Hand-over from the clinic visit: robotic massage therapy arm on a wheeled cart

The clinics lack hands for long massage sessions. They want a robot arm on a cart that one attendant rolls up to a couch and starts, and that then massages a lying patient. We expect to sell 300 a year.

**Treatment**
- Couches are about 650 mm high. The tool presses down with up to 50 N and kneads at 60 strokes a minute or more.
- Surface heat, deep heat and pulse treatment are also wanted. The attendant changes over without tools. Pulses must last 5 minutes at full strength.
- Nothing that touches skin may exceed 45 °C.

**Arm**
- Payload 4 kg at the tool face, tool included.
- Reach from the shoulder to the tool face at least 800 mm.
- The tool face follows ISO 9409-1-50-4-M6, as clinics own tools for it.

**Safety**
- A contact force above 120 N must stop the machine. Patient and attendant each need a stop of their own.
- After a stop or a power cut the arm must not sink, and one attendant must be able to free the patient without mains.

**Cart**
- Floor space at most 800 mm wide and 850 mm long, with the arm folded in and everything else stowed on the cart.
- At most 140 kg. It must stand fast during treatment.
- It must not tip when someone pushes the elbow with 120 N from any side.
- People will step on the front of the base: allow 1,000 N.

**Supply and surroundings**
- 230 V through an IEC 60320 C14 inlet, 400 W in use.
- Indoors, with massage oil, hair and dust about. The machine is wiped down daily.

**Design reasoning**

## What a lying patient asks of the arm

A patient's back lies about 900 mm above the floor (650 mm couch, 250 mm body). The tool takes some 250 mm below the flange when its head points down, so the flange works near 1,150 mm. I put the shoulder axis J2 at 1,030 + 210 × cos 40° = 1,191 mm, and the arm works nearly level.

That is its hardest pose. Pressing down relieves the arm, because the patient pushes back up. The worst case for the large joints is therefore the stretched arm with 4 kg and no contact. For the wrist it is 50 N of pressure with 25 N of rubbing (friction 0.5).

## Main choices

| Choice | Taken | Alternative, and why it loses |
|---|---|---|
| J1 axis | leans 40° toward the couch | Upright, it would carry no gravity, but the shoulder would stand 210 × sin 40° = 135 mm farther from the patient |
| J2 gear | size 25, 87 N m | Size 20 gives 52 N m; about 90 are needed |
| Castor track | 520 mm | At 400 mm the cart tips at about 91 N |
| Kneading | small motor in the head | If the arm drew the circles, its gears would reverse constantly for a 2 mm throw |
| Head change | ball lock with a key | A thread would turn the head's electrical contacts as it closes |

## Six hollow joints

Two links of 400 mm with a 50 mm elbow offset reach 2 × 403 + 103.5 = 910 mm along the arm. With the 136 mm wrist offset, the flange is √(910² + 136²) = 920 mm from the shoulder.

All joints share one pattern: strain wave gear with crossed roller bearing, frameless motor, spring-applied brake and a cable tube through the middle. Link masses are estimates.

| Axis | Needed, N m | Rated / peak |
|---|---|---|
| J2 | 13 kg × 9.81 × 0.42 m + 4 kg × 9.81 × 0.92 m = 90 | 87 / 204 |
| J1 | 90 × sin 40° = 58 | 52 / 107 |
| J3 | 6 kg × 9.81 × 0.29 m + 4 kg × 9.81 × 0.525 m = 38 | 52 / 107 |
| J4 | 50 N × 0.236 m + 25 N × 0.225 m = 17 | 10 / 36 |
| J5 | 50 N × 0.14 m + 25 N × 0.32 m = 15 | 10 / 36 |
| J6 | 25 N × 0.128 m = 3 | 10 / 36 |

Through the 101:1 ratio, J2's motor gives 90 / 101 = 0.89 N m before gear losses, of its 1.25. Its 1.5 N m brake holds 151 N m at the joint. A wrist brake of 0.4 N m holds 40.

J1, J2, J4 and J5 can exceed their rated torque in these poses. For J1 and J2 this stays open: the controller is to keep such spells short; J4 and J5 must last a whole massage.

## A base that does not tip

With the wheels trailing inward, the tipping line lies 260 − 26 = 234 mm from the middle. At 122 kg, the sum of the pieces, the cart resists with 122 × 9.81 × 0.234 = 280 N m. A forearm held out sideways takes off about 8 × 9.81 × 0.35 = 27 N m. With the elbow at its highest, 1.59 m, the cart tips at about 159 N. With the upper arm leaning 45° sideways and 4 kg held out level, 38 + (90 − 38) × sin 45° = 75 N m come off: (280 − 75) / 1.47 = 139 N. Stretched back over the cabinet, the arm leaves (275 − 75) / 1.47 = 136 N, as the rear tipping line lies an estimated 230 mm behind the centre of gravity.

A 20 mm steel chassis plate keeps weight low. One of 16 mm, 12 kg lighter, would let the cart tip at about 120 N, with no margin. An 80 × 80 × 5 mm post carries the arm. At its lower spacer holes it sees about 260 N m, which is some 10 MPa, or about 30 at the holes' edges. S235 yields at 235 MPa, so strength is no issue. On each side a hexagon rod locks wheels and swivel of both castors by one pedal.

## The head and its lock

The gear motor turns a crank of 2 mm throw at 90 rpm. It needs 50 × 0.5 × 0.002 = 0.05 N m and is rated for 0.25. The tip runs free on the crank pin, so it circles on the skin without spinning.

Six 7 mm balls hold each head. A sprung sleeve wedges them into the spigot's groove, and pulling it back 4 mm frees them. Three further heads for heat, radio frequency and pulses park at the cabinet's sides.

The pulse unit is bonded into aluminium to store its heat. At 30 W, an estimated 2.5 K/W and 670 J/K, it warms from 25 to 39 °C in about 350 s. Then the driver slows the pulses, which keeps it below its cut-out. That opens at 42 ± 2 °C, since one for 50 °C would come too late for the skin if the driver failed. The heater's thermostat opens at 40 ± 2 °C; one for 45 °C would leave no margin.

## Stopping, and freeing the patient

The patient's hand-held stop, the attendant's stop and a force monitor set at 100 N lie in series. Any of them drops the 48 V and the heads' supply, and the brakes close.

A battery can then release the three wrist brakes while a key on the patient's stop is held. J1 to J3 stay braked and bear the arm. Turning J5 by 30° moves the tip at least 165 mm. Then the cart is rolled away.

## Pieces for 300 machines a year

| Pieces | Material | Process, and what it asks |
|---|---|---|
| Chassis plate, post, arm plate, formers | S235 | laser-cut or sawn, drilled, welded; dowels locate them |
| Arm links, upper arm cover, neck | aluminium A356 | sand-cast round cores; 4 mm link walls, milled seats |
| Shoulder and elbow covers, forearm cap | ABS | injection-moulded, 2.6 mm walls |
| Joint housings, plates, flanges, tubes | aluminium 6061 | turned, bearing fits in one chucking |
| Motor shafts | steel C45 | turned, flats milled, seats ground |
| Plinth, column shells | ABS | vacuum-formed, 3 mm, routed |
| Column cap, step plate, camera housing, holders | ABS | printed, painted |
| Blocks, clips, holster | PETG | printed |
| Cabinet panels | aluminium 5052 | laser-cut; front and sides bent |
| Side rails | ABS | milled from plate |
| Coupler | aluminium 7075 | turned, hard anodised |
| Lock sleeve, spigot, head caps | stainless 420 | turned, hardened, ground |
| Massage tip | silicone | moulded |

The links are hollow, curved bodies. A sand core makes their inside in one piece, which a cutter could not reach.

Gears, motors, brakes, bearings, castors, force sensor, camera, supplies and stops are bought.

## Cables inside, hose outside

48 V, CAN and the brake release line run from board to board through the cable tubes, whose bores are 10 and 15 mm. The camera, force sensor and head motor leads run in a 10 mm hose outside, with slack at each joint. Along the arm it pulls out of its clips by hand, but the controller must keep it from winding up.

An isolating transformer of 750 VA feeds a 48 V and a 24 V supply.

## Building and servicing it

1. Weld the frame; fit castors, rods and pedals; lower the plinth over it.
2. Build each joint on the bench. J1 goes into the arm base before the base is bolted on from below.
3. Fit column and cabinet, then joints and links outward, plugging the leads on the way.
4. Close the covers, fit tool and hose, park the heads.

The column's front shell sits on magnets and opens the way to the base's screws. Each joint comes out whole.

## Check against the brief

- Reach 800 mm: met, 920 mm.
- Payload 4 kg: within every peak torque; J2 and J1 exceed their rating when stretched, by 3 and 6 N m. Their mean torque over a treatment has to be worked out; if it is above the rating, they need the next gear size. Endurance to be tested.
- 50 N pressing: within peak torque, but missed for long sessions; J4 and J5 exceed their rating while rubbing hard, and J4 by pressing alone (12 N m). To be tested.
- 60 strokes a minute: met, 90.
- ISO tool face: met in its four M6 threads, recess, dowel and 63 mm rim. The rim is free for 6.5 mm behind the face, for tools that centre on it; only the collar over the wrist's felt ring is 78 mm across. C14 inlet: met.
- Change without tools: met, by the sleeve.
- Surface heat, deep heat and pulses: a head for each is drawn. How deep the radio frequency warms, with 6 mm between its electrodes, has to be worked out; if too shallow, it needs a wider gap.
- Pulses for 5 minutes: about 5.8 estimated from 25 °C; to be tested. Missed from a start above some 26.7 °C, as in a warm room or within about an hour of the last treatment, since 5 minutes warm the unit by 12.3 K.
- 45 °C: with its tolerance, the heater's thermostat opens at 42 °C at the latest, and the pulse unit's cut-out at 44 °C; radio frequency is cut at 42 °C. That leaves 3 K for overshoot on the heater and 1 K on the pulse unit; to be tested.
- Stop above 120 N: for contact at the head, the monitor is set at 100 N; stopping to be tested. Missed for contact with the arm's links, which lie behind the force sensor and are not monitored. A clinic's own tool on the ISO face replaces the sensor too, so a sensor has to sit between the flange and any tool.
- Two stops, no sinking, release without mains: provided; to be tested on the machine.
- Floor space: the cart itself meets it, with about 725 mm over the hanging leads by 758 mm over the pedals. The model has no folded pose yet: one within the limit has to be found, then tested.
- 140 kg: about 122 kg by the sum of the pieces, without cables; to be weighed.
- Standing fast: all four castors lock; to be tested.
- 120 N at the elbow: about 139 N estimated sideways and 136 N backward in the worst poses; all directions to be tested.
- 1,000 N step: missed beyond the front block, where the skin is not supported. The block beneath the whole 148 × 68 mm plate bears it at 0.1 MPa. Each front castor then carries about 1,000 / 2 + 122 × 9.81 / 4 = 800 N, and one may bear 1,000 + 300 = 1,300 N when the foot is off-centre. That would overload castors for 75 kg; these are rated 150 kg, or 1,470 N.
- 400 W: not shown. The arm is limited to 8 A at 48 V and the rest draws 6 A at 24 V, so up to 384 + 144 = 528 W before losses. The arm's draw during a massage has to be worked out and its current limit lowered to suit; to be tested.
- Oil, hair and dust: felt rings squeezed from 1.5 to 1 mm close the seams; to be tested. The cabinet's fan slots and grilles have no filters yet and need them. Daily wiping is open: the clinics must name their cleaner, to be tried on paint, plastics and felt.

## Next

The model that follows has none of this yet; all six hold up its release.

1. Touch-sensing covers, wired into the stop chain, on all that moves behind the force sensor.
2. A front block under all of the plinth that a foot can reach. Its form over the castors and lock rods has to be worked out, and its process, as it is too large to print.
3. Size 17 gears, about 31 N m, in J4 and J5, and wider link ends round them, as such a gear is some 80 mm across, like the forearm's end itself; their weight adds to the load on J1 to J3.
4. About 0.75 kg more aluminium round the pulse unit. With 1,340 J/K, 5 minutes warm it by some 6 K, so that they also last from a warm start.
5. A force sensor between the flange and any tool, wired to the force monitor, so that the clinics' own tools are monitored too.
6. Filters at the cabinet's fan slots and grilles.

design.py (build123d, millimetres) builds the pieces and their assembly, and ends with product, the parts list, where each made piece names the folder of its shop programs. Its other words: bodies: what moves as one, the first standing still; joins: how the copies of a body hold; joints: a tree, each at 0 in the pose drawn; flexible: thin and springy; stops: copies that meet at the end of a range; couples: gears, screws, belts and cables; springs: their two ends; cables: drawn only; order: each copy with the way it comes from, and how far; show: about six seconds of the product at work; yearly: how many are made in a year; spec: the ratings, loads, sizes and flows of such a product; drives: what moves each axis; tools: tool points with their payload. Part 1 of 5:

FILE: design.py
"""Physiotherapy robot: a six-axis arm with a massage head, on a cart with column, cabinet and three parked heads."""

import math
from collections import defaultdict
from functools import cache
from typing import NamedTuple

from build123d import *


# ---------------------------------------------------------------- axes
POSE = (-34, 12, 60, -14, 79, 91)  # J1 to J6, from the stretched arm
RANGES = ((-175, 175), (-135, 135), (-170, 140), (-175, 175), (-175, 175), (-175, 175))
TILT = 40  # J1 leans toward the bed
TOP_Y, TOP_Z = -10, 1030  # where J1 leaves the column
SHOULDER_H = 210  # from there to J2
UPPER_ARM, FOREARM, ELBOW_OFFSET = 400, 400, 50
WRIST_OFFSET, FLANGE_H = 136, 103.5
# Along each axis: the seat of its drive, and the rim of the link that holds it
J1_SEAT, J1_RIM = 100, 129
J2_SEAT, J2_RIM = -85, -67
J3_SEAT, J3_RIM = -71, -51
J4_SEAT, J4_RIM = 174, 201
J5_SEAT, J5_RIM = 49, 76
J6_SEAT, J6_RIM = 51, 78
SEAM, SEAM_RING_T = 1, 1.5  # gap between two links, and the free felt ring that it squeezes by a third
RATIO = 101  # flexspline held, rigid ring out


# ---------------------------------------------------------------- drives
class Motor(NamedTuple):
    """What the drives of one stator diameter share."""
    d: int
    gap_d: float  # stator's bore
    rotor_bore: float
    winding: float  # height of an end winding
    rim: float  # bare rim of the stack
    bearing: tuple  # bore, outside, width
    shaft_bore: float
    tube: tuple  # cable tube: outside, wall
    hub: tuple  # holds the tube, on the output flange's pilot: outside, length
    bush: tuple  # carries the tube in the shaft's tail: outside, length
    seal_d: float
    brake_d: float
    post_r: float  # circle of the board's standoffs
    post_m: float


class Drive(NamedTuple):
    """A strain wave gear with its crossed roller bearing, and its motor."""
    size: int
    d: float
    pcd: float
    count: int
    m: float
    screw_l: float
    ring_h: float  # height of the outer ring
    out_d: float  # rigid ring
    height: float
    teeth_d: float
    out_pcd: float
    out_count: int
    out_m: float
    motor: Motor
    stack: float

    @property
    def register(self):
        """What slides into the link's bore."""
        return self.d - (0.1 if self.d > 100 else SLIP)

    @property
    def top(self):
        """The rigid ring's face, above the seat."""
        return GEAR_Z + self.height

    @property
    def wall(self):
        """The inside of the motor housing's rear wall."""
        return -self.stack - 2 * self.motor.winding - LEAD_ROOM

    @property
    def rear(self):
        return self.wall - self.motor.bearing[2] - 1.5

    @property
    def flange(self):
        """The output flange's face."""
        return self.top + (OUT_T if self.size > 14 else OUT_T / 2)

    @property
    def nose(self):
        """The end of the output flange's pilot."""
        return self.top + self.motor.bearing[2] + 5

    @property
    def hub_end(self):
        return self.nose + self.motor.hub[1]


MOTOR_50 = Motor(50, 35, 26, 4, 1.6, (17, 26, 5), 12.5, (12, 1), (18, 7), (13, 7), 28, 38, 22.5, 2.5)
MOTOR_70 = Motor(70, 51, 40, 5, 2, (25, 37, 7), 19, (18, 1.5), (26, 11), (20, 6), 40, 54, 31.5, 3)
DRIVE_14 = Drive(14, 70, 64, 8, 3, 30, 16.5, 50, 23.5, 35.6, 44, 8, 3, MOTOR_50, 8)
DRIVE_20 = Drive(20, 90, 84, 12, 3, 35, 21.5, 70, 29, 50.8, 62, 8, 4, MOTOR_70, 10)
DRIVE_25 = Drive(25, 110, 102, 12, 4, 35, 22, 85, 34, 63.5, 77, 12, 4, MOTOR_70, 18)
PLATE_T = 3  # motor housing's flange and wall, adapter plate
GEAR_Z = 2 * PLATE_T
LEAD_ROOM, LEAD_HOLE = 2.5, 5
WAVE_H, SEAL_H, BRAKE_H, BRAKE_EAR, POST_H, BOARD_T = 9, 4, 13, 2, 18, 1.6
SHAFT_FLAT, SHAFT_TAIL = 0.7, 2.5
OUT_T, RING_SEAT = 5, 7  # above the rigid ring: a link's web; the screw heads in a coupling or tool flange
TUBE_LIP = 0.7  # the cable tube stops on a lip in the output flange, and its encoder ring on the tube by another
TUBE_PLAY = 0.06  # comes off the tube; its bush, once pressed in, is 0.02 over size, so that it runs with 0.08
# Mated connectors on the drive boards: width, thickness, length of the socket, length with the plug
CONNECTORS = {"Power connector": (9.6, 4.4, 10, 17.5), "Signal connector": (8.2, 4.2, 4, 7.5), "Brake connector": (6, 4.5, 6, 8)}
BUS_X, PHASE_PITCH, BRAKE_LEAD = {"Power connector": -5.5, "Signal connector": 5.5}, 3.5, -45
KEY_PLUG, TOOL_PLUG = (20, -7.5), (15, 13)  # on the small board
COUPLING_D, COUPLING_H, COUPLING_SCREWS = 68, 12, 8  # spigot of the radially screwed links
BAND_W, BAND_T, BAND_WALL, BAND_GRIP = 14, 1, 1.25, 0.5  # a band is drawn as it sits, a little into its seat; free, it is 2 % smaller
PRELOAD_H = 0.8  # wave spring behind the shaft's floating bearing, as fitted
FLANGE_D, ISO_PCD, ISO_PILOT = 63, 50, 31.5  # ISO 9409-1-50-4-M6
BOND, SLIP, PUSH, PRESS, TIGHT = 0.05, 0.04, 0.02, 0.01, 0.04  # on diameters: three plays and two interferences
LEAD_IN, EDGE = 0.5, 0.3  # chamfers
DOWEL_SLOT = (7, 6 + PUSH)  # length and width: beside a pilot or a first dowel, a dowel of 6 only clocks its piece

# ---------------------------------------------------------------- links
WALL, COVER_WALL, COVER_GAP, SEAT_T, WEB_T = 4, 2.6, 0.4, 8, 7
LUG_D, LUG_H, BOSS_H = 12, 11, 5  # cover screws M3
GATE_POCKET = (6, 0.7)  # width and depth: sinks the gate's vestige in a moulded cover's joint face
AROUND, BETWEEN = 48, 4  # points round a section, sections from row to row
# Sections of a flowing body: y and z of its inner and of its outer rail, x of its middle, half width, shift of its widest line outward, fullness
SHOULDER_ROWS = (
    (-51, -80, 51, -80, 0, 51, 0, 2), (-51, -73, 52, -48, 0, 52, 0, 2), (-52, -68, 57, -14, 0, 56, 0, 2),
    (-53, -65, 56, 19, 0, 59, 2, 2), (-55, -63, 42, 42, 0, 60, 3, 2), (-57, -61, 19, 57, 0, 60, 2, 2),
    (-60, -60, -15, 60, 0, 60, 0, 2), (-63, -59, -42, 60, 0, 60, 0, 2), (-66, -59, -66, 59, 0, 59, 0, 2))
UPPER_ARM_ROWS = (
    (-67, 59, -67, -59, 0, 59, 0, 2), (-68, 61, -100, -62, 0, 61, 0, 2), (-69, 63, -129, -58, 0, 63, 2, 2),
    (-69, 66, -157, -39, 0, 63, -2, 2.1), (-69, 71, -171, -2, 0, 61, -7, 2.2), (-68, 82, -167, 48, 0, 56, -9, 2.2),
    (-66, 115, -159, 108, 1, 52, -6, 2.2), (-61, 170, -153, 170, 4, 49, -1, 2.2), (-57, 240, -149, 240, 9, 47, 3, 2.2),
    (-56, 298, -148, 305, 20, 49, 4, 2.2), (-56, 332, -149, 368, 36, 53, 5, 2.2), (-55, 342, -143, 425, 46, 55, 9, 2.1),
    (-54, 346, -112, 453, 50, 54, 5, 2), (-53, 348, -80, 452, 50, 52, 0, 2), (-51, 350, -51, 450, 50, 50, 0, 2))
ELBOW_ROWS = (
    (-50, 50, -50, -50, 0, 50, 0, 2), (-48, 51, -24, -52, 0, 51, 0, 2), (-46, 53, 4, -53, 0, 52, 1, 2),
    (-45, 56, 35, -39, -2, 53, 5, 2), (-45, 60, 54, -5, -8, 53, 2, 2), (-44, 68, 52, 40, -22, 51, -2, 2),
    (-44, 92, 46, 86, -39, 46, 0, 2), (-43, 125, 43, 125, -47, 44, 0, 2), (-42, 163, 42, 163, -50, 42, 0, 2),
    (-42, 201, 42, 201, -50, 42, 0, 2))
FOREARM_ROWS = (
    (42, -198, -42, -198, 0, 42, 0, 2), (42, -176, -42, -176, 0, 42, 0, 2), (41, -135, -36, -135, 0, 40, 0, 2),
    (43, -92, -29, -92, 0, 38, 0, 2), (50, -62, -29, -54, 0, 37, 0, 2), (57, -50, -45, -26, 0, 38, 6, 2.2),
    (62, -45, -52, 4, 0, 40, 10, 2.2), (66, -43, -36, 33, 0, 40, 7, 2.1), (70, -41, 0, 40, 0, 40, 0, 2),
    (73, -40, 40, 40, 0, 40, 0, 2), (76, -40, 76, 40, 0, 40, 0, 2))
BASE_CURVE = ((66, 0), (58, 42), (53, 88), (51, J1_RIM))  # radius, height
FOOT_Z, FOOT_D, FOOT_BORE, FOOT_T, FOOT_BOLTS = -40, 140, 98, 14, (52, 104)
SHOULDER_COVER = Rot(-50, 0, 0) * Pos(0, 0, 9)  # the covers' joint faces, z outward
UPPER_ARM_COVER = Pos(0, -106, 0) * Rot(90, 0, 0)
ELBOW_COVER, ELBOW_COVER_END = Pos(0, 13, 0) * Rot(-90, 0, 0), 70
FOREARM_CAP, FOREARM_CAP_END = Pos(0, -18, 0) * Rot(90, 0, 0), -46
SHOULDER_GATE, ELBOW_GATE, FOREARM_GATE = SHOULDER_COVER * Pos(58, 3), ELBOW_COVER * Pos(48, 1), FOREARM_CAP * Pos(39, -11)  # on the covers' rims
SHOULDER_LUGS = ((-51, 0), (51, 0))
UPPER_ARM_LUGS = ((-42, -29), (42, -29), (-43, 75), (44, 75), (-34, 170), (42, 170), (-20, 290), (55, 290), (11, 422), (88, 421))
UPPER_ARM_LUG_D, UPPER_ARM_LUG_H = 18, 6.5
BRIDGE_W, BRIDGE_T, BRIDGE_Z = 12, 5, -6  # cast between the end lugs to clamp the link on the mill; their stubs stay
ELBOW_LUGS = ((-63, -52), (20, -48), (0, 44))
FOREARM_LUGS = ((-31, -16), (31, -16), (0, 31))
KEYPAD_L, KEYPAD_W, KEYPAD_X, KEYPAD_Y = 44, 22, -36, 24
KEYPAD_HOLE = 8  # passes the keypad's plug
WRIST_D, WRIST_END, WRIST_CAP_H, WRIST_LUG_R = 82, -52, 9, 32
WRIST_DISC, DIMPLE = (73, 1), (4, 1.5)  # the raised face of the wrist's cap; the index dimples beside the seams of J2, J3 and J4: diameter, height

# ---------------------------------------------------------------- tool
CUP_D, CUP_BORE, CUP_H, CUP_FLOOR, NECK_SPIGOT, NECK_BORES = 70, 62, 66, 8, 12, (48, 44)
BEND, BEND_Z, BEND_OUT = 45, 95, 25  # the head's axis leaves J6 here
CAMERA_ROWS = ((1, 43, -66, 42, 56), (16, 43, -66, 42, 56), (54, 41, -64, 41, 43))  # z, back, front, half width at the back and at the front
CAMERA, CAMERA_Y, CAMERA_Z, HOSE_Z = (56, 16, 12), -47, 54, 26
SENSOR_D, SENSOR_H, SENSOR_PCD, COUPLER_PCD = 76, 26, 62, 55
CONE_END, COUPLER_END, NOSE_D, SPIGOT_D, SPIGOT_L, LOCK_Z = 58, 82, 42, 32, 22, 77
SLEEVE_D, SLEEVE_RIM = 55, 59
# Ball lock: a spring pushes the sleeve's wedge over six balls, which draw a head's shoulder onto the nose; pulled back, the sleeve lets them out
BALL_D, BALL_PCD, BALL_Z, BALLS, WEDGE = 7, 35.8, 72, 6, 8
GROOVE_R, GROOVE_CONTACT = 4, 40  # the balls bear on the groove's flank at this angle
# The sleeve's wedge and each head's spigot are hardened and ground; the coupler is hard anodised, which closes its socket by 0.025
SPIGOT_FIT, SHANK_D = SPIGOT_D - 0.06, 28  # a spigot as ground, and its shank in the massage head
SLEEVE_TRAVEL, SLEEVE_GUIDE, SLEEVE_RELIEF, SPRING_ZS = 4, 51, 46.4, (60, 67.5)
KEY_D, KEY_L, KEY_Z, KEY_ANGLE, KEY_IN = 3, 8, 79, 60, 4  # keeps a head from turning
TAIL_D, CONTACT_Z = 25, 32  # the sleeve round the head's motor, and the face of its contacts
HEAD_D, HEAD_END, HEAD_MOTOR_Z, SET_SCREW_Z, HEAD_COVER_T = 46, 124, 94, 103, 1.5
HEAD_BEARING, TIP_BEARING, SHIM_T, CRANK_PIN_L = (12, 24, 6), (5, 13, 4), 0.5, 16  # 6901 and 695
STEM_D, STEM_END, TIP_H, THROW = 20, 139, 17, 2

# ---------------------------------------------------------------- cart
COLUMN_ROWS = (
    (-74, 330, 98, 330, 0, 104, 22, 2.3), (-65, 390, 93, 390, 0, 98, 20, 2.3), (-62, 460, 92, 460, 0, 95, 19, 2.3),
    (-62, 595, 92, 595, 0, 95, 19, 2.3), (-62, 730, 92, 730, 0, 95, 19, 2.3), (-65, 810, 92, 840, 0, 102, 22, 2.3),
    (-76, 875, 93, 940, 0, 112, 30, 2.3), (-89, 920, 93, 1015, 0, 119, 37, 2.3), (-93, 946, 86, 1062, 0, 119, 26, 2.3),
    (-86, 965, 70, 1080, 0, 105, 12, 2.2), (-72, 980, 51, 1083, 0, 80, 0, 2))
PLINTH_ROWS = (
    (-402, 78, 308, 78, 0, 305, 0, 7), (-399, 112, 304, 150, 0, 302, 0, 7), (-391, 140, 296, 205, 0, 295, 0, 6.5),
    (-364, 160, 270, 238, 0, 270, 10, 5), (-290, 182, 208, 258, 0, 208, 20, 3.6), (-185, 216, 138, 278, 0, 146, 20, 2.8),
    (-105, 270, 107, 303, 0, 114, 22, 2.4), COLUMN_ROWS[0])
SHELL_T, SHELL_GAP, COLUMN_SPLIT, CAP_SLANT = 3, 0.2, 34, 30
CAP_JOINT = Pos(0, 0, 984) * Rot(CAP_SLANT, 0, 0)
SCOOP_R, SCOOP_Y, SCOOP_Z, FACET_Y = 100, -163, 893, -76  # hollow in the column's front, and the flat above it
RING_D, RING_BORE, CAP_SCREW_X = 148, 134, 92
ARCH_W, ARCH_H = 350, 40
STEP_PLATE, STEP_R, STEP_Y = (150, 70), 9, -315
CHASSIS, CHASSIS_R, CHASSIS_Y, CHASSIS_T = (576, 670), 75, -45, 20
TRACK, WHEELBASE = 520, 570
ROD_OUT, ROD_SLOT = 108, 20  # a lock rod's end behind the rear castor, and its way through the plinth
SKIRT_T, SKIRT_Z, SKIRT_HOLE = 2, 62, 13
SKIRT_NOTCH, SKIRT_NOTCH_H = (190, 210), 18  # beyond this x and y the skirt is cut away for the castors
POST, POST_WALL, POST_Y, FORMER_T, ARM_PLATE_D, ARM_PLATE_T = 80, 5, 25, 8, 150, 15
SPACER_D, SPACER_SPIGOT, SPACER_X, SPACER_ZS, DUCT_D, DUCT_Z = 20, 10, 22, (422, 805), 25, 692
CABINET_W, CABINET_FRONT, CABINET_BACK, CABINET_BOTTOM, CABINET_TOP = 372, 95, 222, 300, 846
TOP_R, BOTTOM_R, PANEL_T, SIDE_T, SIDE_FLANGE = 30, 110, 2, 2.5, 22
PANEL_SCREW_X, FRONT_SCREW_ZS, BACK_SCREW_ZS = 171, (500, 650, 800), (330, 575, 820)
SOCKET_X, SOCKET_ZS, BUTTON_Z, RIGHT_SOCKET_Z = 150, (695, 723, 751), 779, 765
TRAY_W, TRAY_Z, TRAY_T = 272, (412, 814), 8  # mounting plate of the electrics
SPACER_HOLE = 7.5  # for M6, with play for the welded frame
HANDLE_T, HANDLE_BAR, HANDLE_FRONT, HANDLE_BACK = 10, 14, 128, 262
RAIL_W, RAIL_H, RAIL_T, RAIL_Y, RAIL_Z = 118, 380, 22, 161, 560
HOLDER_TOP, HOLDER_W, HOLDER_H, HOLDER_T, HOLDER_REACH, HEAD_NECK = 762, 50, 142, 12, 60, 42
HOLDER_YS = {-1: (158,), 1: (130, 194)}  # left and right
HOSE_D, HEAD_LEAD_D, CLIP_FOOT, PEG_H, HOSE_HOLE_Z = 10, 7, 4, 26, 890
GRIP_D, GRIP_SPIGOT, GRIP_H = 14, 3.5, 6  # anchors the hose inside the column's cap and the camera housing
SPEAKER_Z, VENT_Z, GRILLE_HOLE, GRILLE_PITCH = 628, 795, 3, 6

# ---------------------------------------------------------------- catalogue units: head motor, castor, stop button, inlet, fan
KNEAD_D = 22  # gearbox diameter
KNEAD_MOTOR = 21.9  # motor diameter
KNEAD_GEAR = 21.7  # gearbox length, longer with each stage
KNEAD_CAN = 32  # motor length behind it
KNEAD_ENC = 0  # encoder's length behind the motor, without its plug; 0 without one
KNEAD_SHAFT = 4  # shaft diameter
KNEAD_FLAT = 3.5  # shaft thickness at the flat
KNEAD_CUT = 8  # length of the flat
KNEAD_E = 12  # shaft length from the front face
KNEAD_BOSS = 12  # centring boss diameter
KNEAD_BH = 2  # centring boss height
KNEAD_PCD = 17  # bolt circle
KNEAD_N = 4  # tapped holes
KNEAD_MS = 2.5  # thread of the holes
KNEAD_DEEP = 4  # depth of the holes
CASTOR_D, CASTOR_W, CASTOR_GAP, CASTOR_AXLE = 75, 62, 19, 8  # twin wheels: diameter, width over both, and between them
CASTOR_H, CASTOR_OFF = 87, 26  # height, and the axle's distance from the swivel axis
CASTOR_STEM, CASTOR_COLLAR, CASTOR_PIN, CASTOR_CAM = (28, 50), (34, 4), (12, 34), (18, 12)  # diameter and length of each
ROD_AF, ROD_H, ROD_TURN = 12, 34, 30  # the hexagon rod through the stem's cam, its height over the collar, and its turn from locked to free
PEDAL_HUB, PEDAL_L, PEDAL_PAD = (20, 28), 110, (50, 12, 36)
SPRING_PIN_D = 3  # nominal diameter: that of the drilled hole
SPRING_PIN_L = 20  # length
SPRING_PIN_WALL = 0.6  # wall thickness
SPRING_PIN_CHAMFER = 0.6  # length of the tapered ends
SPRING_PIN_SLOT = 0.36  # slot width, fitted
STOP_D = 22  # threaded body in the hole
STOP_COLLAR = 29.5  # collar diameter
STOP_COLLAR_H = 11  # collar height
STOP_HEAD = 40  # mushroom head diameter
STOP_HEAD_H = 19  # head height
STOP_RISE = 39  # head's top above the panel, without a key
STOP_TRAVEL = 5  # travel to the latch
STOP_KEY_D = 0  # lock barrel in the head, 0 for twist release
STOP_PANEL = 2  # panel thickness that it is drawn for
STOP_MAX_PANEL = 5  # thickest panel
STOP_NUT = 29  # fixing ring diameter
STOP_NUT_H = 6  # fixing ring height
STOP_DEEP = 47  # depth behind the panel's front, without solder tabs
STOP_BLOCK_W = 10  # width of one contact block
STOP_BLOCK_L = 38  # length of the contact blocks
STOP_BLOCKS = 2  # contact blocks side by side
STOP_SCREW = 5.5  # head of a terminal screw, turned from behind (0: solder tabs)
STOP_TERM_W = 0  # solder tab's width (0: screw terminals)
STOP_TERM_T = 0  # solder tab's thickness
STOP_TERM_L = 0  # solder tab's length
INLET_W = 31  # overall width
INLET_H = 51.5  # overall height
INLET_CORE = 31  # width of the flange without its screw lugs
INLET_T = 3  # flange thickness
INLET_CUT_W = 27.5  # cut-out width
INLET_CUT_H = 47.5  # cut-out height
INLET_CUT_R = 2  # largest corner radius of the cut-out
INLET_SCREWS = []  # screws from the middle, along x; none if it snaps in
INLET_SCREW = 3.4  # screw hole, countersunk for M3
INLET_CLIPS = [-1, 1]  # sides with a snap, -1 and 1; none if it is screwed
INLET_PANEL = 2  # panel thickness (snap-in: exact, screwed: the most)
INLET_INLET_Y = -13.5  # middle of the inlet from the middle of the cut-out
INLET_FUSE_Y = [0.3]  # middle of the fuse drawer; none without a fuse
INLET_SWITCH_Y = 14  # middle of the switch
INLET_TILT = 9  # the rocker's tilt to either side
INLET_BEHIND = 24  # depth of the body behind the panel's outside
INLET_TAB = 4.8  # tab width, 0.8 thick
INLET_TAB_L = 8  # tab length
FAN_S = 80  # side of the square frame
FAN_T = 25  # depth of the frame
FAN_P = 71.5  # pitch of the four screw holes
FAN_HOLE = 4.3  # screw hole
FAN_FL = 4  # thickness of each of the two flanges
FAN_BORE = 76.4  # air duct's inner diameter
FAN_HUB = 35  # rotor hub's diameter
FAN_BLADES = 7  # blades
FAN_ARMS = 4  # struts that hold the motor
FAN_ARM = 3  # depth of the struts
FAN_WIRE = 1.4  # lead's outer diameter

UP = (Align.CENTER, Align.CENTER, Align.MIN)
DOWN = (Align.CENTER, Align.CENTER, Align.MAX)
FLIP, HALF_TURN = Rot(180, 0, 0), Rot(0, 0, 180)
PITCH = {2.5: 0.45, 3: 0.5, 4: 0.7, 5: 0.8, 6: 1, 8: 1.25, 12: 1.5}  # M12 is the fine thread of the cord grips
CLEAR = {2.5: 2.9, 3: 3.4, 4: 4.5, 5: 5.5, 6: 6.6, 8: 9}
SINK, SUNK = 2.24, 0.2  # ISO 10642: head to thread; a head lies so far under a face that seats on another

# ---------------------------------------------------------------- frames
WORLD = Location()
BASE = Pos(0, TOP_Y, TOP_Z) * Rot(TILT, 0, 0) * Rot(0, 0, -90)
LINK_1 = BASE * Pos(0, 0, SHOULDER_H) * Rot(0, 0, POSE[0])
LINK_2 = LINK_1 * Rot(0, POSE[1], 0)
LINK_3 = LINK_2 * Pos(ELBOW_OFFSET, 0, UPPER_ARM) * Rot(0, POSE[2], 0)
LINK_4 = LINK_3 * Pos(-ELBOW_OFFSET, 0, FOREARM) * Rot(0, 0, POSE[3])
LINK_5 = LINK_4 * Rot(0, POSE[4], 0)
LINK_6 = LINK_5 * Pos(0, WRIST_OFFSET, FLANGE_H) * Rot(0, 0, POSE[5])
NECK = LINK_6 * Rot(0, 0, 90)
NECK_START, NECK_END = Pos(0, 0, CUP_H) * FLIP, Pos(0, 0, BEND_Z) * Rot(BEND, 0, 0) * Pos(0, 0, BEND_OUT)
HEAD = NECK * NECK_END * Rot(0, 0, -90)
ALONG_Y, AGAINST_Y = Rot(-90, 0, 0), Rot(90, 0, 0)
# Each drive's seat, z toward its output: in the link that holds it, and in the link that it turns
SEAT_1, OUT_1 = Pos(0, 0, J1_SEAT), Pos(0, 0, J1_SEAT - SHOULDER_H)
SEAT_2 = OUT_2 = Pos(0, J2_SEAT, 0) * ALONG_Y
SEAT_3, OUT_3 = Pos(ELBOW_OFFSET, J3_SEAT, UPPER_ARM) * ALONG_Y, Pos(0, J3_SEAT, 0) * ALONG_Y
SEAT_4, OUT_4 = Pos(-ELBOW_OFFSET, 0, J4_SEAT), Pos(0, 0, J4_SEAT - FOREARM)
SEAT_5 = OUT_5 = Pos(0, J5_SEAT, 0) * ALONG_Y
SEAT_6, OUT_6 = Pos(0, WRIST_OFFSET, J6_SEAT), Pos(0, 0, J6_SEAT - FLANGE_H)


# ================================================================ features
class Bore(NamedTuple):
    """A hole that enters against the z of its place. With thread (its depth), d is the thread's size."""
    at: Location
    d: float
    depth: float
    thread: float = 0
    sink: float = 0
    kind: str = "drill"  # or "flat" (a counterbore), or "ream"


def tapped(places, m, thread, through=False):
    return [Bore(at, m, thread + (0 if through else 3 * PITCH[m]), thread) for at in places]


def plain(places, d, depth, kind="drill"):
    return [Bore(at, d, depth, kind=kind) for at in places]


def countersunk(places, m, depth):
    return [Bore(at, CLEAR[m], depth, sink=SINK * m) for at in places]


def dimples(places):
    d, depth = DIMPLE
    return [Bore(at, d - 2 * depth, depth + 0.2, sink=d) for at in places]


def counterbored(seats, m, depth, above):
    """Clearance holes under the screw heads' seats, and room for the heads above them."""
    return plain(lifted(seats, above), 1.5 * m + 2, above, "flat") + plain(seats, CLEAR[m], depth)


def lifted(places, h):
    return [at * Pos(0, 0, h) for at in places]


def within(frame, places):
    return [frame * at for at in places]


def bolt_circle(pcd, count, z, start=None):
    start = 180 / count if start is None else start
    return [Rot(0, 0, start + k * 360 / count) * Pos(pcd / 2, 0, z) for k in range(count)]


def radial(d, count, z, start=0):
    return [at * Rot(0, 90, 0) for at in bolt_circle(d, count, z, start)]


def grille(at, rings, depth):
    """A round field of small holes."""
    places = [WORLD, *(hole for k in range(1, rings + 1) for hole in bolt_circle(2 * k * GRILLE_PITCH, 6 * k, 0, 0))]
    return plain(within(at, places), GRILLE_HOLE, depth)


def turned(profile, at=WORLD):
    """A solid of revolution about z from (diameter, z) corners; a third number chamfers that corner, a negative one rounds it."""
    with BuildPart() as body:
        with BuildSketch(Plane.XZ) as half:
            Polygon(*[(d / 2, z) for d, z, *_ in profile], align=None)
            for d, z, *edge in profile:
                if edge:
                    corner = half.vertices().sort_by_distance((d / 2, z, 0))[0]
                    chamfer(corner, edge[0]) if edge[0] > 0 else fillet(corner, -edge[0])
        revolve(axis=Axis.Z)
    return body.part.solid().moved(at)


def ring(outside, bore, z0, z1):
    return [(bore, z0), (outside, z0), (outside, z1), (bore, z1)]


def tube_profile(d, wall, z0, z1):
    return [(d - 2 * wall, z0), (d, z0, EDGE), (d, z1, EDGE), (d - 2 * wall, z1)]


def drill(bores):
    """Cuts the holes from the part that is being built."""
    for kind in ("flat", "drill", "ream"):
        tools = []
        for b in (b for b in bores if b.kind == kind):
            core = round(b.d - PITCH[b.d], 2) if b.thread else b.d
            mouth = [(b.sink, 0.5), (b.sink, 0), (b.d, (b.d - b.sink) / 2)] if b.sink else [(b.d, 0.5)]
            run_out = [(b.d, -b.thread), (core, -b.thread), (core, -b.depth)] if 0 < b.thread < b.depth else [(b.d, -b.depth)]
            tools.append(turned([(0, 0.5), *mouth, *run_out, (0, -b.depth - (0 if kind == "flat" else 0.2 * core))], b.at))
        if tools:
            add(tools, mode=Mode.SUBTRACT)


def dowel_slot(at, depth):
    """Close across, with room along the x of its place; it enters against z, with a lead-in."""
    length, width = DOWEL_SLOT
    with BuildPart() as slot:
        with BuildSketch():
            SlotOverall(length, width)
        extrude(amount=-depth)
        with BuildSketch():
            SlotOverall(length + 2 * EDGE, width + 2 * EDGE)
        extrude(amount=-2 * EDGE, taper=45)
    return slot.part.solid().moved(at)


def cut_edges(sheet, thickness):
    """The edges that the laser leaves on both faces of a sheet."""
    faces = defaultdict(list)
    for face in sheet.faces():
        for edge in face.edges():
            faces[edge].append(face)
    return [edge for edge, (a, b) in faces.items() if abs(edge.length - thickness) > 0.01 and a.normal_at(edge @ 0.5).dot(b.normal_at(edge @ 0.5)) < 0.5]


def round_piece(profile, bores=()):
    with BuildPart() as piece:
        add(turned(profile))
        drill(bores)
    return piece.part


def beyond(at, y0=-1200, y1=1200):
    """All that lies above the plane of a place, between two of its y."""
    return Solid.make_box(2400, y1 - y0, 1200, Plane((-1200, y0, 0))).moved(at)


def rod(at, d, z0, z1):
    return Solid.make_cylinder(d / 2, z1 - z0, Plane((0, 0, z0))).moved(at)


@cache
def sections(rows):
    """Points round each section; between the rows the sizes are eased, and never overshoot."""
    rates = [[v - u for u, v in zip(a, b)] for a, b in zip(rows, rows[1:])]
    slopes = [rates[0], *([2 * p * q / (p + q) if p * q > 0 else 0 for p, q in zip(a, b)] for a, b in zip(rates, rates[1:])), rates[-1]]
    eased = [[a + (b - a) * t * t * (3 - 2 * t) + (p * (1 - t) - q * t) * t * (1 - t) for a, b, p, q in zip(rows[k], rows[k + 1], slopes[k], slopes[k + 1])]
             for k in range(len(rates)) for t in (i / BETWEEN for i in range(BETWEEN))] + [rows[-1]]
    grid = []
    for y0, z0, y1, z1, x, half, shift, full in eased:
        middle, inward = Vector(x, (y0 + y1) / 2, (z0 + z1) / 2), Vector(0, (y0 - y1) / 2, (z0 - z1) / 2)
        grid.append([])
        for k in range(AROUND):
            c, s = math.cos(k * math.tau / AROUND), math.sin(k * math.tau / AROUND)
            r = (abs(c) ** full + abs(s) ** full) ** (-1 / full)
            grid[-1].append(middle + inward * (r * c - shift / inward.length * (1 - (r * c) ** 2)) + Vector(half * r * s, 0, 0))
    return grid


def outward(grid, i, k):
    row = grid[i]
    normal = (row[(k + 1) % len(row)] - row[k - 1]).cross(grid[min(i + 1, len(grid) - 1)][k] - grid[max(i - 1, 0)][k]).normalized()
    return normal if normal.dot(row[k] - row[k - len(row) // 2]) > 0 else -normal


@cache
def flowing(rows, wall=0):
    """A smooth body lofted through the rows; with a wall, the room inside it. Both end in the planes of the first and last row."""
    grid = sections(rows)
    ways = [[outward(grid, i, k) for k in range(AROUND)] for i in range(len(grid))]
    for end, inward in ((0, 1), (-1, -1)):
        axis = (grid[end][0] - grid[end][AROUND // 2]).cross(Vector(1, 0, 0)).normalized()
        for k, way in enumerate(ways[end]):
            flat = way - axis * way.dot(axis)
            for i in range(2 * BETWEEN):
                ways[end + inward * i][k] += (flat / max(flat.dot(flat), 0.3) - way) * (1 - i / (2 * BETWEEN)) ** 2
    points = [[p - way * wall for p, way in zip(*pair)] for pair in zip(grid, ways)]
    side = Face.make_surface_from_array_of_points([row + row[:1] for row in points], tol=0.03, min_deg=3, max_deg=3)
    return Solid(Shell([side, *(Face(Wire([e])) for e in side.edges() if (e @ 0 - e @ 1).length < 1e-5)])).fix()


def spot(rows, row, k):
    """A place on a flowing body, z outward, x along it: on that row, at the k-th point round it."""
    grid, i = sections(rows), BETWEEN * row
    normal, along = outward(grid, i, k), grid[i + 1][k] - grid[i - 1][k]
    return Plane(grid[i][k], x_dir=along, z_dir=normal).location


# ================================================================ drives (z = 0 on the seat in the link)
def mount_places(g, z):
    return bolt_circle(g.pcd, g.count, z)


def output_places(g, z):
    return bolt_circle(g.out_pcd, g.out_count, z)


def tie_places(g, z):
    """Two screws from the motor's side keep housing, adapter plate and gear together."""
    return [at * FLIP for at in bolt_circle(g.d - 6.5, 2, z, 90)]


def keeper_places(g, z):
    """Two screws keep the output flange on the gear, so that a drive can be run on the bench."""
    return bolt_circle(g.out_pcd, 2, z, 0)


def rear_frame(g):
    """On the motor housing's rear face, z rearward."""
    return Pos(0, 0, g.rear) * FLIP


def post_places(m, z):
    return bolt_circle(2 * m.post_r, 3, z, 0)


def lead_place(m, z):
    return Pos(1 - m.post_r, 0, z)


def motor_housing_profile(g):
    m, (_, seat, width) = g.motor, g.motor.bearing
    stop, room, body = -m.winding - g.stack, m.d - m.rim, m.d + 2 * PLATE_T
    return [(seat - 3, g.rear), (body, g.rear, LEAD_IN), (body, 0), (g.register, 0, 0.3), (g.register, PLATE_T), (m.d + BOND, PLATE_T, LEAD_IN),
            (m.d + BOND, stop), (room, stop), (room, g.wall), (seat - PRESS, g.wall, LEAD_IN), (seat - PRESS, g.wall - width), (seat - 3, g.wall - width)]


def motor_housing_holes(g):
    m, thick = g.motor, g.wall - g.rear
    return (plain(mount_places(g, PLATE_T), CLEAR[g.m], PLATE_T) + tapped(within(rear_frame(g), post_places(m, 0)), m.post_m, thick, True)
            + plain([rear_frame(g) * lead_place(m, 0)], LEAD_HOLE, thick) + countersunk(tie_places(g, SUNK), 2.5, PLATE_T))


@cache
def make_motor_housing(g):
    return round_piece(motor_housing_profile(g), motor_housing_holes(g))


@cache
def make_lead_bush(hole=LEAD_HOLE):
    return round_piece(ring(hole + 0.03, hole - 0.8, -6.5, 0))


def adapter_plate_profile(g):
    m = g.motor
    land, boss = m.bearing[0] + 6, GEAR_Z + 2
    return [(land, 1), (m.d, 1, LEAD_IN), (m.d, PLATE_T), (g.register, PLATE_T, 0.3), (g.register, GEAR_Z), (m.seal_d + 4, GEAR_Z), (m.seal_d + 4, boss),
            (m.seal_d, boss, LEAD_IN), (m.seal_d, boss - SEAL_H), (land, boss - SEAL_H)]


def adapter_plate_holes(g):
    return plain(mount_places(g, GEAR_Z), CLEAR[g.m], PLATE_T) + plain([at * FLIP for at in tie_places(g, GEAR_Z)], CLEAR[2.5], PLATE_T)


@cache
def make_adapter_plate(g):
    return round_piece(adapter_plate_profile(g), adapter_plate_holes(g))


def motor_shaft_profile(g):
    """From the rear: the tube's bush, encoder ring, brake hub, bearing, collar, rotor, seal land, wave generator, bearing."""
    m, (d, _, width) = g.motor, g.motor.bearing
    hub, rotor, seat = g.rear - BRAKE_H - 0.5, -m.winding - g.stack - 2, m.rotor_bore - 0.03
    tail, wave = g.rear - BRAKE_H - SHAFT_TAIL, g.top - 1 - WAVE_H
    bush, length = m.bush
    return [(m.shaft_bore, tail + length + EDGE), (bush, tail + length + EDGE), (bush, tail, 0.3),
            (d - 2, tail, 0.3), (d - 2, hub), (d - 0.4 - SLIP, hub, 0.3), (d - 0.4 - SLIP, g.rear + 1), (d + PRESS, g.rear + 1.5),
            (d + PRESS, g.wall), (d + 2, g.wall), (d + 2, rotor - 1.5), (seat + 3, rotor - 1.5), (seat + 3, rotor), (seat, rotor),
            (seat, 2 - m.winding, LEAD_IN), (d + 5, 2 - m.winding), (d + 5, wave, LEAD_IN), (d + 2 - 0.03, wave), (d + 2 - 0.03, g.top, 0.3),
            (d + PRESS, g.top), (d + PRESS, g.top + width, LEAD_IN), (m.shaft_bore, g.top + width)]


def motor_shaft_flats(g):
    """Distance from the axis, and ends, of the flats that drive the wave generator and the brake hub."""
    d = g.motor.bearing[0]
    return [(d / 2 + 1 - SHAFT_FLAT, g.top - WAVE_H + 1, g.top), (d / 2 - 0.2 - SHAFT_FLAT, g.rear - BRAKE_H - 0.5, g.rear - 4)]


def flat_block(x, z0, z1):
    return Solid.make_box(3, 14, z1 - z0, Plane((x, -7, z0)))


@cache
def make_motor_shaft(g):
    with BuildPart() as shaft:
        add(turned(motor_shaft_profile(g)))
        add([flat_block(*flat) for flat in motor_shaft_flats(g)], mode=Mode.SUBTRACT)
    return shaft.part


def flange_inside(g):
    """Lip and press seat for the cable tube, sliding seat of the shaft's front bearing, and the register on the rigid ring."""
    (_, seat, width), (tube, wall) = g.motor.bearing, g.motor.tube
    floor, lip = g.top + width + PRELOAD_H, g.hub_end - TUBE_LIP
    return [(tube - wall, g.hub_end, -0.5), (tube - wall, lip), (tube, lip), (tube, floor, LEAD_IN), (seat, floor), (seat, g.top, LEAD_IN),
            (g.out_d + SLIP, g.top), (g.out_d + SLIP, g.top - 1.5, 0.3)]


@cache
def make_preload_spring(bearing):
    return round_piece(ring(bearing[1] - 0.4, bearing[1] - 4.4, 0, PRELOAD_H))


def pilot_d(g):
    return g.out_pcd - 14


def output_flange_profile(g):
    return [(g.out_d + 4, g.top - 1.5), (g.out_d + 4, g.flange, LEAD_IN), (pilot_d(g) - SLIP, g.flange), (pilot_d(g) - SLIP, g.nose, 1),
            (g.motor.hub[0], g.nose), (g.motor.hub[0], g.hub_end, -1.5), *flange_inside(g)]


def output_flange_holes(g):
    return plain(output_places(g, g.flange), CLEAR[g.out_m], g.flange - g.top) + countersunk(keeper_places(g, g.flange - SUNK), 3, g.flange - g.top)


@cache
def make_output_flange(g):
    return round_piece(output_flange_profile(g), output_flange_holes(g))


COUPLING_START = J4_RIM - J4_SEAT + SEAM
COUPLING_END = DRIVE_14.top + COUPLING_H


def coupling_places(d):
    return radial(d, COUPLING_SCREWS, COUPLING_START + BAND_W / 2)


def over_flange(g):
    """The inside of a ring that sits on the output flange's pilot, and comes off to free the drive's screws."""
    return [(pilot_d(g), g.flange, LEAD_IN), (g.out_d + 5, g.flange), (g.out_d + 5, g.top - 1.5, 0.3)]


def coupling_flange_profile(g=DRIVE_14):
    return [(COUPLING_D - SLIP, g.top - 1.5, 0.3), (COUPLING_D - SLIP, COUPLING_END, 1), (pilot_d(g), COUPLING_END, LEAD_IN), *over_flange(g)]


def coupling_flange_holes(g=DRIVE_14):
    return counterbored(output_places(g, g.top + RING_SEAT), g.out_m, OUT_T, COUPLING_H - RING_SEAT) + tapped(coupling_places(COUPLING_D), 4, 8.5)


@cache
def make_coupling_flange():
    return round_piece(coupling_flange_profile(), coupling_flange_holes())


FLANGE_FACE = FLANGE_H - J6_SEAT
DRAG_BUTTON, TOOL_SOCKET = (radial(FLANGE_D, 1, FLANGE_FACE - 12.5, angle)[0] for angle in (0, 90))  # they leave the rim free for 6.5
ISO_DOWEL, ISO_DOWEL_IN = Pos(-ISO_PCD / 2, 0, 0), 8  # pressed so deep into the flange


def tool_flange_profile(g=DRIVE_14):
    """Behind the rim, a collar covers the felt ring."""
    return [(g.d + 8, g.top - 1.5, LEAD_IN), (g.d + 8, g.flange, LEAD_IN), (FLANGE_D, g.flange), (FLANGE_D, FLANGE_FACE, 1), (ISO_PILOT, FLANGE_FACE, LEAD_IN), (ISO_PILOT, g.nose), (pilot_d(g), g.nose), *over_flange(g)]


def tool_flange_holes(g=DRIVE_14):
    return (counterbored(output_places(g, g.top + RING_SEAT), g.out_m, OUT_T, FLANGE_FACE - g.top - RING_SEAT) + tapped(bolt_circle(ISO_PCD, 4, FLANGE_FACE), 6, 10)
            + plain([ISO_DOWEL * Pos(0, 0, FLANGE_FACE)], 6, ISO_DOWEL_IN + 1, "ream") + plain([DRAG_BUTTON, TOOL_SOCKET], 8, 8) + plain([DRAG_BUTTON, TOOL_SOCKET], 4, 18))


@cache
def make_tool_flange():
    return round_piece(tool_flange_profile(), tool_flange_holes())


def cable_tube_profile(g):
    """The long journal runs in the shaft's bush and carries the output's encoder ring; the short seat is pressed into the output flange."""
    (d, wall), seat = g.motor.tube, g.top + g.motor.bearing[2]
    tail, end = g.rear - ENCODER_Z + TUBE_LIP, g.hub_end - TUBE_LIP
    return [(d - 2 * wall, tail), (d - TUBE_PLAY, tail, EDGE), (d - TUBE_PLAY, seat - 1), (d + TIGHT, seat), (d + TIGHT, end, EDGE), (d - 2 * wall, end)]


@cache
def make_cable_tube(g):
    return round_piece(cable_tube_profile(g))


@cache
def make_tube_bush(m):
    (outside, length), tail = m.bush, BRAKE_H + SHAFT_TAIL
    return round_piece(ring(outside + 0.03, m.tube[0] + 0.05, tail - length, tail))


@cache
def make_seam_ring(g):
    return round_piece(ring(g.d + 7, g.d + 1, 0, SEAM_RING_T))


def board_radii(m):
    return m.post_r + 5, m.tube[0] / 2 - m.tube[1]


def reader_x(m):
    return m.bearing[0] / 2 + 2.5


def board_notches(m):
    """x, y and radius of the ways for the motor's and the brake's leads."""
    outer = board_radii(m)[0]
    x, y, _ = (Rot(0, 0, BRAKE_LEAD) * Pos(outer, 0)).position
    return [(-outer - 3, 0, 7), (x, y, 2.5)]


def terminal_x(m):
    """The pins of the motor's terminal."""
    return 6 - m.post_r


def bus_place(m, kind, end):
    """The foot of a bus socket, z toward its leads, which go along the "link" or down the "tube". On the large board it lies flat, to clear the cover."""
    if m is MOTOR_50:
        return Pos(BUS_X[kind] + 2.5, {"link": -20, "tube": 20}[end], BOARD_T)
    return Pos(BUS_X[kind], {"link": 19, "tube": -28}[end], BOARD_T + CONNECTORS[kind][1] / 2) * ALONG_Y


def brake_plug_place(m):
    return Rot(0, 0, BRAKE_LEAD) * Pos(m.post_r - 3, 0, BOARD_T) * Rot(0, 0, -BRAKE_LEAD)


@cache
def make_connector(kind):
    width, thick, socket, length = CONNECTORS[kind]
    with BuildPart() as connector:
        Box(width, thick, socket, align=UP)
        Box(width - 2, thick - 0.6, length, align=UP)
        with Locations((0, -thick / 2, socket)):
            Box(width / 3, length / 3, length - socket)  # latch
    return connector.part


@cache
def make_drive_board(m):
    outer, inner = board_radii(m)
    with BuildPart() as board:
        with BuildSketch():
            Circle(outer)
            Circle(inner, mode=Mode.SUBTRACT)
            with PolarLocations(m.post_r, 3):
                Circle(m.post_m / 2 + 0.1, mode=Mode.SUBTRACT)
            pegs = [(*point(bus_place(m, "Power connector", end), z=5.4)[:2], 1.5) for end in ("link", "tube") if m is MOTOR_70]
            for x, y, r in board_notches(m) + pegs:
                with Locations((x, y)):
                    Circle(r, mode=Mode.SUBTRACT)
        extrude(amount=BOARD_T)
    return board.part


def race(g, gap):
    """The vee of the crossed rollers, from its lower to its upper edge."""
    d, middle = g.out_d + 2 + gap, GEAR_Z + g.ring_h / 2 + 1.5
    return [(d, GEAR_Z + 3 - gap), (d, middle - 3), (d + 6, middle), (d, middle + 3), (d, GEAR_Z + g.ring_h)]


def roller_ring_threads(g):
    return tapped(tie_places(g, GEAR_Z + 2.5), 2.5, 5, True)


@cache
def make_roller_ring(g):
    top = GEAR_Z + g.ring_h
    return round_piece([(g.register, top), (g.register, GEAR_Z + 2.5), *race(g, 0.5)], plain(mount_places(g, top), CLEAR[g.m], g.ring_h) + roller_ring_threads(g))


@cache
def make_flexspline(g):
    d, hat = g.teeth_d, g.pcd - 8
    return round_piece([(hat, GEAR_Z), (g.register, GEAR_Z), (g.register, GEAR_Z + 2.5), (hat, GEAR_Z + 2.5), (hat, GEAR_Z + 1.5), (d - 0.6, GEAR_Z + 1.5),
                        (d - 0.6, g.top - WAVE_H), (d, g.top - WAVE_H), (d, g.top - 1), (d - 1.6, g.top - 1), (d - 1.6, GEAR_Z + 1), (hat, GEAR_Z + 1)],
                       plain(mount_places(g, GEAR_Z + 2.5), CLEAR[g.m], 3) + plain(tie_places(g, GEAR_Z), CLEAR[2.5], 3))


def rigid_ring_holes(g):
    return tapped(output_places(g, g.top), g.out_m, 2 * g.out_m + 1, True) + tapped(keeper_places(g, g.top), 3, 9, True)


@cache
def make_rigid_ring(g):
    d = g.teeth_d
    return round_piece([*race(g, 0), (g.out_d, GEAR_Z + g.ring_h), (g.out_d, g.top, 0.3), (d + 0.4, g.top), (d + 0.4, g.top - WAVE_H), (d + 3, g.top - WAVE_H), (d + 3, GEAR_Z + 3)], rigid_ring_holes(g))


@cache
def make_wave_generator(g):
    d, bore, top = g.teeth_d - 2, g.motor.bearing[0] + 2, g.top - 1
    x, z0, _ = motor_shaft_flats(g)[0]
    with BuildPart() as cam:
        add(turned([(bore, top - WAVE_H), (d - 8, top - WAVE_H), (d - 8, top - 7), (d, top - 7), (d, top), (bore, top)]))
        add(flat_block(x + 0.02, z0 + 0.5, top))
        with Locations(*bolt_circle(d - 4.5, 18, top)):  # pockets of the ball cage
            Cylinder(1.4, 2, mode=Mode.SUBTRACT)
    return cam.part


@cache
def make_stator(g):
    m = g.motor
    with BuildPart() as stack:
        with BuildSketch(Plane.XY.offset(-m.winding)):
            Circle(m.d / 2)
            Circle(m.gap_d / 2, mode=Mode.SUBTRACT)
            with PolarLocations(m.gap_d / 2, 18):
                Rectangle(2.4, 1.2, mode=Mode.SUBTRACT)
        extrude(amount=-g.stack)
    return stack.part


@cache
def make_windings(g):
    m = g.motor
    with BuildPart() as windings:
        for z in (0, -m.winding - g.stack):
            add(turned([(*corner, 1) for corner in ring(m.d - 2 * m.rim, m.gap_d + 2.6, z - m.winding, z)]))
    return windings.part


@cache
def make_rotor(g):
    m = g.motor
    with BuildPart() as rotor:
        with BuildSketch(Plane.XY.offset(2 - m.winding)):
            Circle(m.gap_d / 2 - 0.6)
            Circle(m.rotor_bore / 2, mode=Mode.SUBTRACT)
            with PolarLocations(m.gap_d / 2, 20):
                Rectangle(4, 0.5, mode=Mode.SUBTRACT)
        extrude(amount=-g.stack - 4)
    return rotor.part


def ball_row(bearing, gap):
    bore, outside, width = bearing
    d = bore + 0.32 * (outside - bore) + gap
    return [(d, width), (d, width / 2 + 1.2), (d + min(2.4, bore / 5), width / 2), (d, width / 2 - 1.2), (d, 0)]


@cache
def make_inner_ring(bearing):
    bore, _, width = bearing
    return round_piece([(bore, 0), (bore, width), *ball_row(bearing, 0)])


@cache
def make_outer_ring(bearing):
    _, outside, width = bearing
    return round_piece([(outside, 0, 0.3), (outside, width, 0.3), *ball_row(bearing, 0.2)])


@cache
def make_shaft_seal(m):
    land = m.bearing[0] + 5
    return round_piece([(land + 1.5, 0), (m.seal_d, 0, 0.3), (m.seal_d, SEAL_H), (m.seal_d - 2, SEAL_H), (m.seal_d - 2, 1), (land + 2.5, 1), (land + 1.5, 3.5), (land, 3.5), (land, 2.5)])


@cache
def make_brake(m):
    """Magnet body with its springs and armature, and the end plate; the disc turns between them."""
    bore = m.bearing[0] + 6
    with BuildPart() as brake:
        with BuildSketch():
            with PolarLocations(m.post_r - 3, 3):
                SlotCenterToCenter(6, 7)
            Circle(m.brake_d / 2 - 1, mode=Mode.SUBTRACT)
        extrude(amount=BRAKE_EAR)
        add(turned([(bore, 0), (m.brake_d, 0), (m.brake_d, BRAKE_H), (bore, BRAKE_H), (bore, 11.2), (m.brake_d - 4, 11.2), (m.brake_d - 4, 8.8), (bore, 8.8)]))
        drill(plain(post_places(m, BRAKE_EAR), CLEAR[m.post_m], BRAKE_EAR))
    return brake.part


@cache
def make_brake_disc(m):
    bore = m.bearing[0] - 0.4
    with BuildPart() as disc:
        add(turned([(bore, 5), (bore + 5, 5), (bore + 5, 9), (m.brake_d - 5, 9), (m.brake_d - 5, 11), (bore + 5, 11), (bore + 5, BRAKE_H), (bore, BRAKE_H)]))
        add(flat_block(bore / 2 - SHAFT_FLAT + 0.02, 5, BRAKE_H) & rod(WORLD, bore + 2, 5, BRAKE_H))
    return disc.part


ENCODER_Z = BRAKE_H + SHAFT_TAIL + 2.5  # face of both magnetic rings


@cache
def make_motor_encoder(m):
    d, tail = m.bearing[0], BRAKE_H + SHAFT_TAIL
    return round_piece([(d - 2 + BOND, BRAKE_H + 0.5), (d + 14, BRAKE_H + 0.5), (d + 14, ENCODER_Z), (d + 6, ENCODER_Z), (d + 6, tail), (d - 2 + BOND, tail)])


@cache
def make_output_encoder(m):
    (tube, wall), d, lip = m.tube, m.bearing[0] + 4, ENCODER_Z - TUBE_LIP
    return round_piece([(tube, ENCODER_Z - 2.2), (d, ENCODER_Z - 2.2), (d, ENCODER_Z), (tube - 2 * wall, ENCODER_Z, EDGE), (tube - 2 * wall, lip), (tube, lip)])


@cache
def make_encoder_reader():
    with BuildPart() as reader:
        Box(9, 7, 0.6, align=DOWN)
        with GridLocations(5, 0, 2, 1):
            Box(3.5, 5, 1.5, align=DOWN)
    return reader.part


@cache
def make_standoff(m):
    with BuildPart() as post:
        with BuildSketch():
            RegularPolygon(m.post_m / 2 + 1.25, 6, major_radius=False, rotation=30)
        extrude(amount=POST_H)
        Cylinder(m.post_m / 2, 8, align=DOWN)
        with Locations((0, 0, POST_H)):
            Hole(m.post_m / 2, 7)
    return post.part

@cache
def make_screw(standard, m, length):
    with BuildPart() as screw:
        if standard == "ISO4762":
            across = {2.5: 4.5, 3: 5.5, 4: 7, 6: 10, 8: 13}[m]
            head = [(m, 0), (across, 0), (across, m, 0.1 * m)]
        elif standard == "TAPPING":
            head = [(m, 0), (1.9 * m, 0), (1.9 * m, 0.5 * m), (1.3 * m, 0.83 * m)]
        elif standard == "ISO7380":
            head = [(m, 0), (1.9 * m, 0), (1.9 * m, 0.1 * m), (1.5 * m, 0.38 * m), (0.8 * m, 0.55 * m)]
        elif standard == "ISO10642":
            head = [(m, (1 - SINK) * m / 2), (SINK * m, 0)]
        else:
            head = [(m, 0)]
        tip = [(1, -length), (m, 0.8 * m - length)] if standard == "TAPPING" else [(m, -length, 0.1 * m)]
        add(turned([(0, -length), *tip, *head, (0, head[-1][1])]))
        with BuildSketch(Plane.XY.offset(head[-1][1])):
            RegularPolygon({"ISO4762": 0.39, "ISO4026": 0.25}.get(standard, 0.32) * m, 6, major_radius=False)
        extrude(amount=-0.45 * m, mode=Mode.SUBTRACT)
    return screw.part


@cache
def make_dowel(d, length):
    return round_piece([(0, 0), (d, 0, min(0.5, d / 10)), (d, length, min(0.5, d / 10)), (0, length)])


# ================================================================ links: sand castings, machined at their mouths
# A mouth is a place and a list of (diameter, z of its floor), from the widest step inward, with z = 0 on the rim and z outward.
def seat_mouth(g, seat, rim):
    """Takes a drive: a register for its gear, the seat, and a way for its motor."""
    return seat * Pos(0, 0, rim), [(g.d, -rim), (g.motor.d + 2 * PLATE_T + 1, -rim - SEAT_T - 0.5)]


def web_mouth(g, out, rim):
    """Goes over a drive's output: room for the gear, the web, and the bore for the flange's pilot."""
    depth = g.top + OUT_T - rim - SEAM
    return out * Pos(0, 0, rim + SEAM) * FLIP, [(g.d + 1, -depth), (pilot_d(g), -depth - WEB_T - 0.5)]


def sleeve_mouth(out):
    """Goes over a coupling flange."""
    depth = COUPLING_END - COUPLING_START
    return out * Pos(0, 0, COUPLING_START) * FLIP, [(COUPLING_D, -depth), (COUPLING_D - 6, -depth - 4.5)]


def mouth_room(mouth, stock=0, out=1):
    """As machined, each step has a lead-in; with stock, it is the room as cast."""
    at, ((wide, seat), (narrow, floor)) = mouth
    if stock:
        return turned([(0, out), (wide - 2 * stock, out), (wide - 2 * stock, seat + stock), (narrow - 2 * stock, seat + stock), (narrow - 2 * stock, floor), (0, floor)], at)
    return turned([(0, out), (wide + 2 * (LEAD_IN + out), out), (wide, -LEAD_IN), (wide, seat), (narrow, seat, LEAD_IN), (narrow, floor), (0, floor)], at)


def mouth_metal(mouth, d):
    at, steps = mouth
    return rod(at, d, steps[-1][1] + 0.5, 5)


def seat_holes(g, seat):
    return tapped(within(seat, mount_places(g, 0)), g.m, SEAT_T, True)


def web_holes(g, out):
    return plain([out * at * FLIP for at in output_places(g, g.top + OUT_T)], CLEAR[g.out_m], WEB_T)


def sleeve_holes(out, d):
    return countersunk(within(out, coupling_places(d - 2 * BAND_T - 0.6)), 4, 8)


def band_groove(out, d):
    return turned(ring(d + 6, d - 2 * BAND_T, COUPLING_START - 1, COUPLING_START + BAND_W), out)


def lug_places(face, lugs):
    return [face * Pos(x, y) for x, y in lugs]


def lugs_at(places, z0, z1, d=LUG_D):
    """Bosses that thicken away from the joint face."""
    return [turned([(0, z0), *((d + math.copysign(0.04, z0 + z1) * z, z) for z in (z0, z1)), (0, z1)], at) for at in places]


def cover_holes(places):
    return counterbored(lifted(places, BOSS_H), 3, BOSS_H, 48)


ARM_BASE_MOUTHS = [seat_mouth(DRIVE_20, SEAT_1, J1_RIM - J1_SEAT)]
SHOULDER_MOUTHS = [web_mouth(DRIVE_20, OUT_1, J1_RIM - J1_SEAT), web_mouth(DRIVE_25, OUT_2, J2_RIM - J2_SEAT)]
UPPER_ARM_MOUTHS = [seat_mouth(DRIVE_25, SEAT_2, J2_RIM - J2_SEAT), seat_mouth(DRIVE_20, SEAT_3, J3_RIM - J3_SEAT)]
ELBOW_MOUTHS = [web_mouth(DRIVE_20, OUT_3, J3_RIM - J3_SEAT), seat_mouth(DRIVE_14, SEAT_4, J4_RIM - J4_SEAT)]
FOREARM_MOUTHS = [sleeve_mouth(OUT_4), seat_mouth(DRIVE_14, SEAT_5, J5_RIM - J5_SEAT)]
WRIST_MOUTHS = [sleeve_mouth(OUT_5), seat_mouth(DRIVE_14, SEAT_6, J6_RIM - J6_SEAT)]
FOREARM_D, STUB_D = 2 * FOREARM_ROWS[0][5], 2 * FOREARM_ROWS[-1][5]
FOOT = Pos(0, 0, FOOT_Z) * FLIP
FOOT_SCREWS = within(FOOT, GridLocations(*FOOT_BOLTS, 2, 2).local_locations)
FOOT_DOWELS, FOOT_DOWEL_DEPTH = within(FOOT, bolt_circle(118, 2, 0, 90)), 9  # the first enters a reamed hole in the foot, the second a slot
WRIST_CAP = Pos(0, WRIST_OFFSET, WRIST_END) * FLIP
SHOULDER_SCREWS = lug_places(SHOULDER_COVER, SHOULDER_LUGS)
UPPER_ARM_SCREWS = lug_places(UPPER_ARM_COVER, UPPER_ARM_LUGS)
BRIDGES = [(Plane((a.position + b.position) / 2, b.position - a.position, (0, -1, 0)).location, (b.position - a.position).length) for a, b in (UPPER_ARM_SCREWS[:2], UPPER_ARM_SCREWS[-2:])]
MOTOR_WAY = MOTOR_70.d + 2 * PLATE_T + 2
ELBOW_SCREWS = lug_places(ELBOW_COVER, ELBOW_LUGS)
FOREARM_SCREWS = lug_places(FOREARM_CAP, FOREARM_LUGS)
WRIST_SCREWS = within(WRIST_CAP, bolt_circle(2 * WRIST_LUG_R, 3, 0, 90))
KEYPAD = Pos(KEYPAD_X, KEYPAD_Y, -8) * Rot(0, -90, 0)
UPPER_ARM_CLIPS = lifted([spot(UPPER_ARM_ROWS, 5, 32), spot(UPPER_ARM_ROWS, 11, 32)], 0.1)
FOREARM_CLIPS = lifted([spot(FOREARM_ROWS, 3, 24)], 0.15)
UPPER_ARM_PEGS = lifted([spot(UPPER_ARM_ROWS, 4, 36), spot(UPPER_ARM_ROWS, 11, 35)], 0.1)
FOREARM_PEGS = lifted([spot(FOREARM_ROWS, 5, 39)], 0.15)
SHOULDER_DIMPLES = dimples(within(OUT_2, radial(2 * SHOULDER_ROWS[-1][5] + 1, 1, J2_RIM - J2_SEAT + 7, -30)))
ELBOW_DIMPLES = dimples(within(OUT_3, radial(2 * ELBOW_ROWS[0][5] + 1, 1, J3_RIM - J3_SEAT + 5, -45)) + within(SEAT_4, radial(2 * ELBOW_ROWS[-1][5], 1, J4_RIM - J4_SEAT - 5, -100)))


def clip_holes(places):
    return tapped(places, 3, WALL + 1, True)
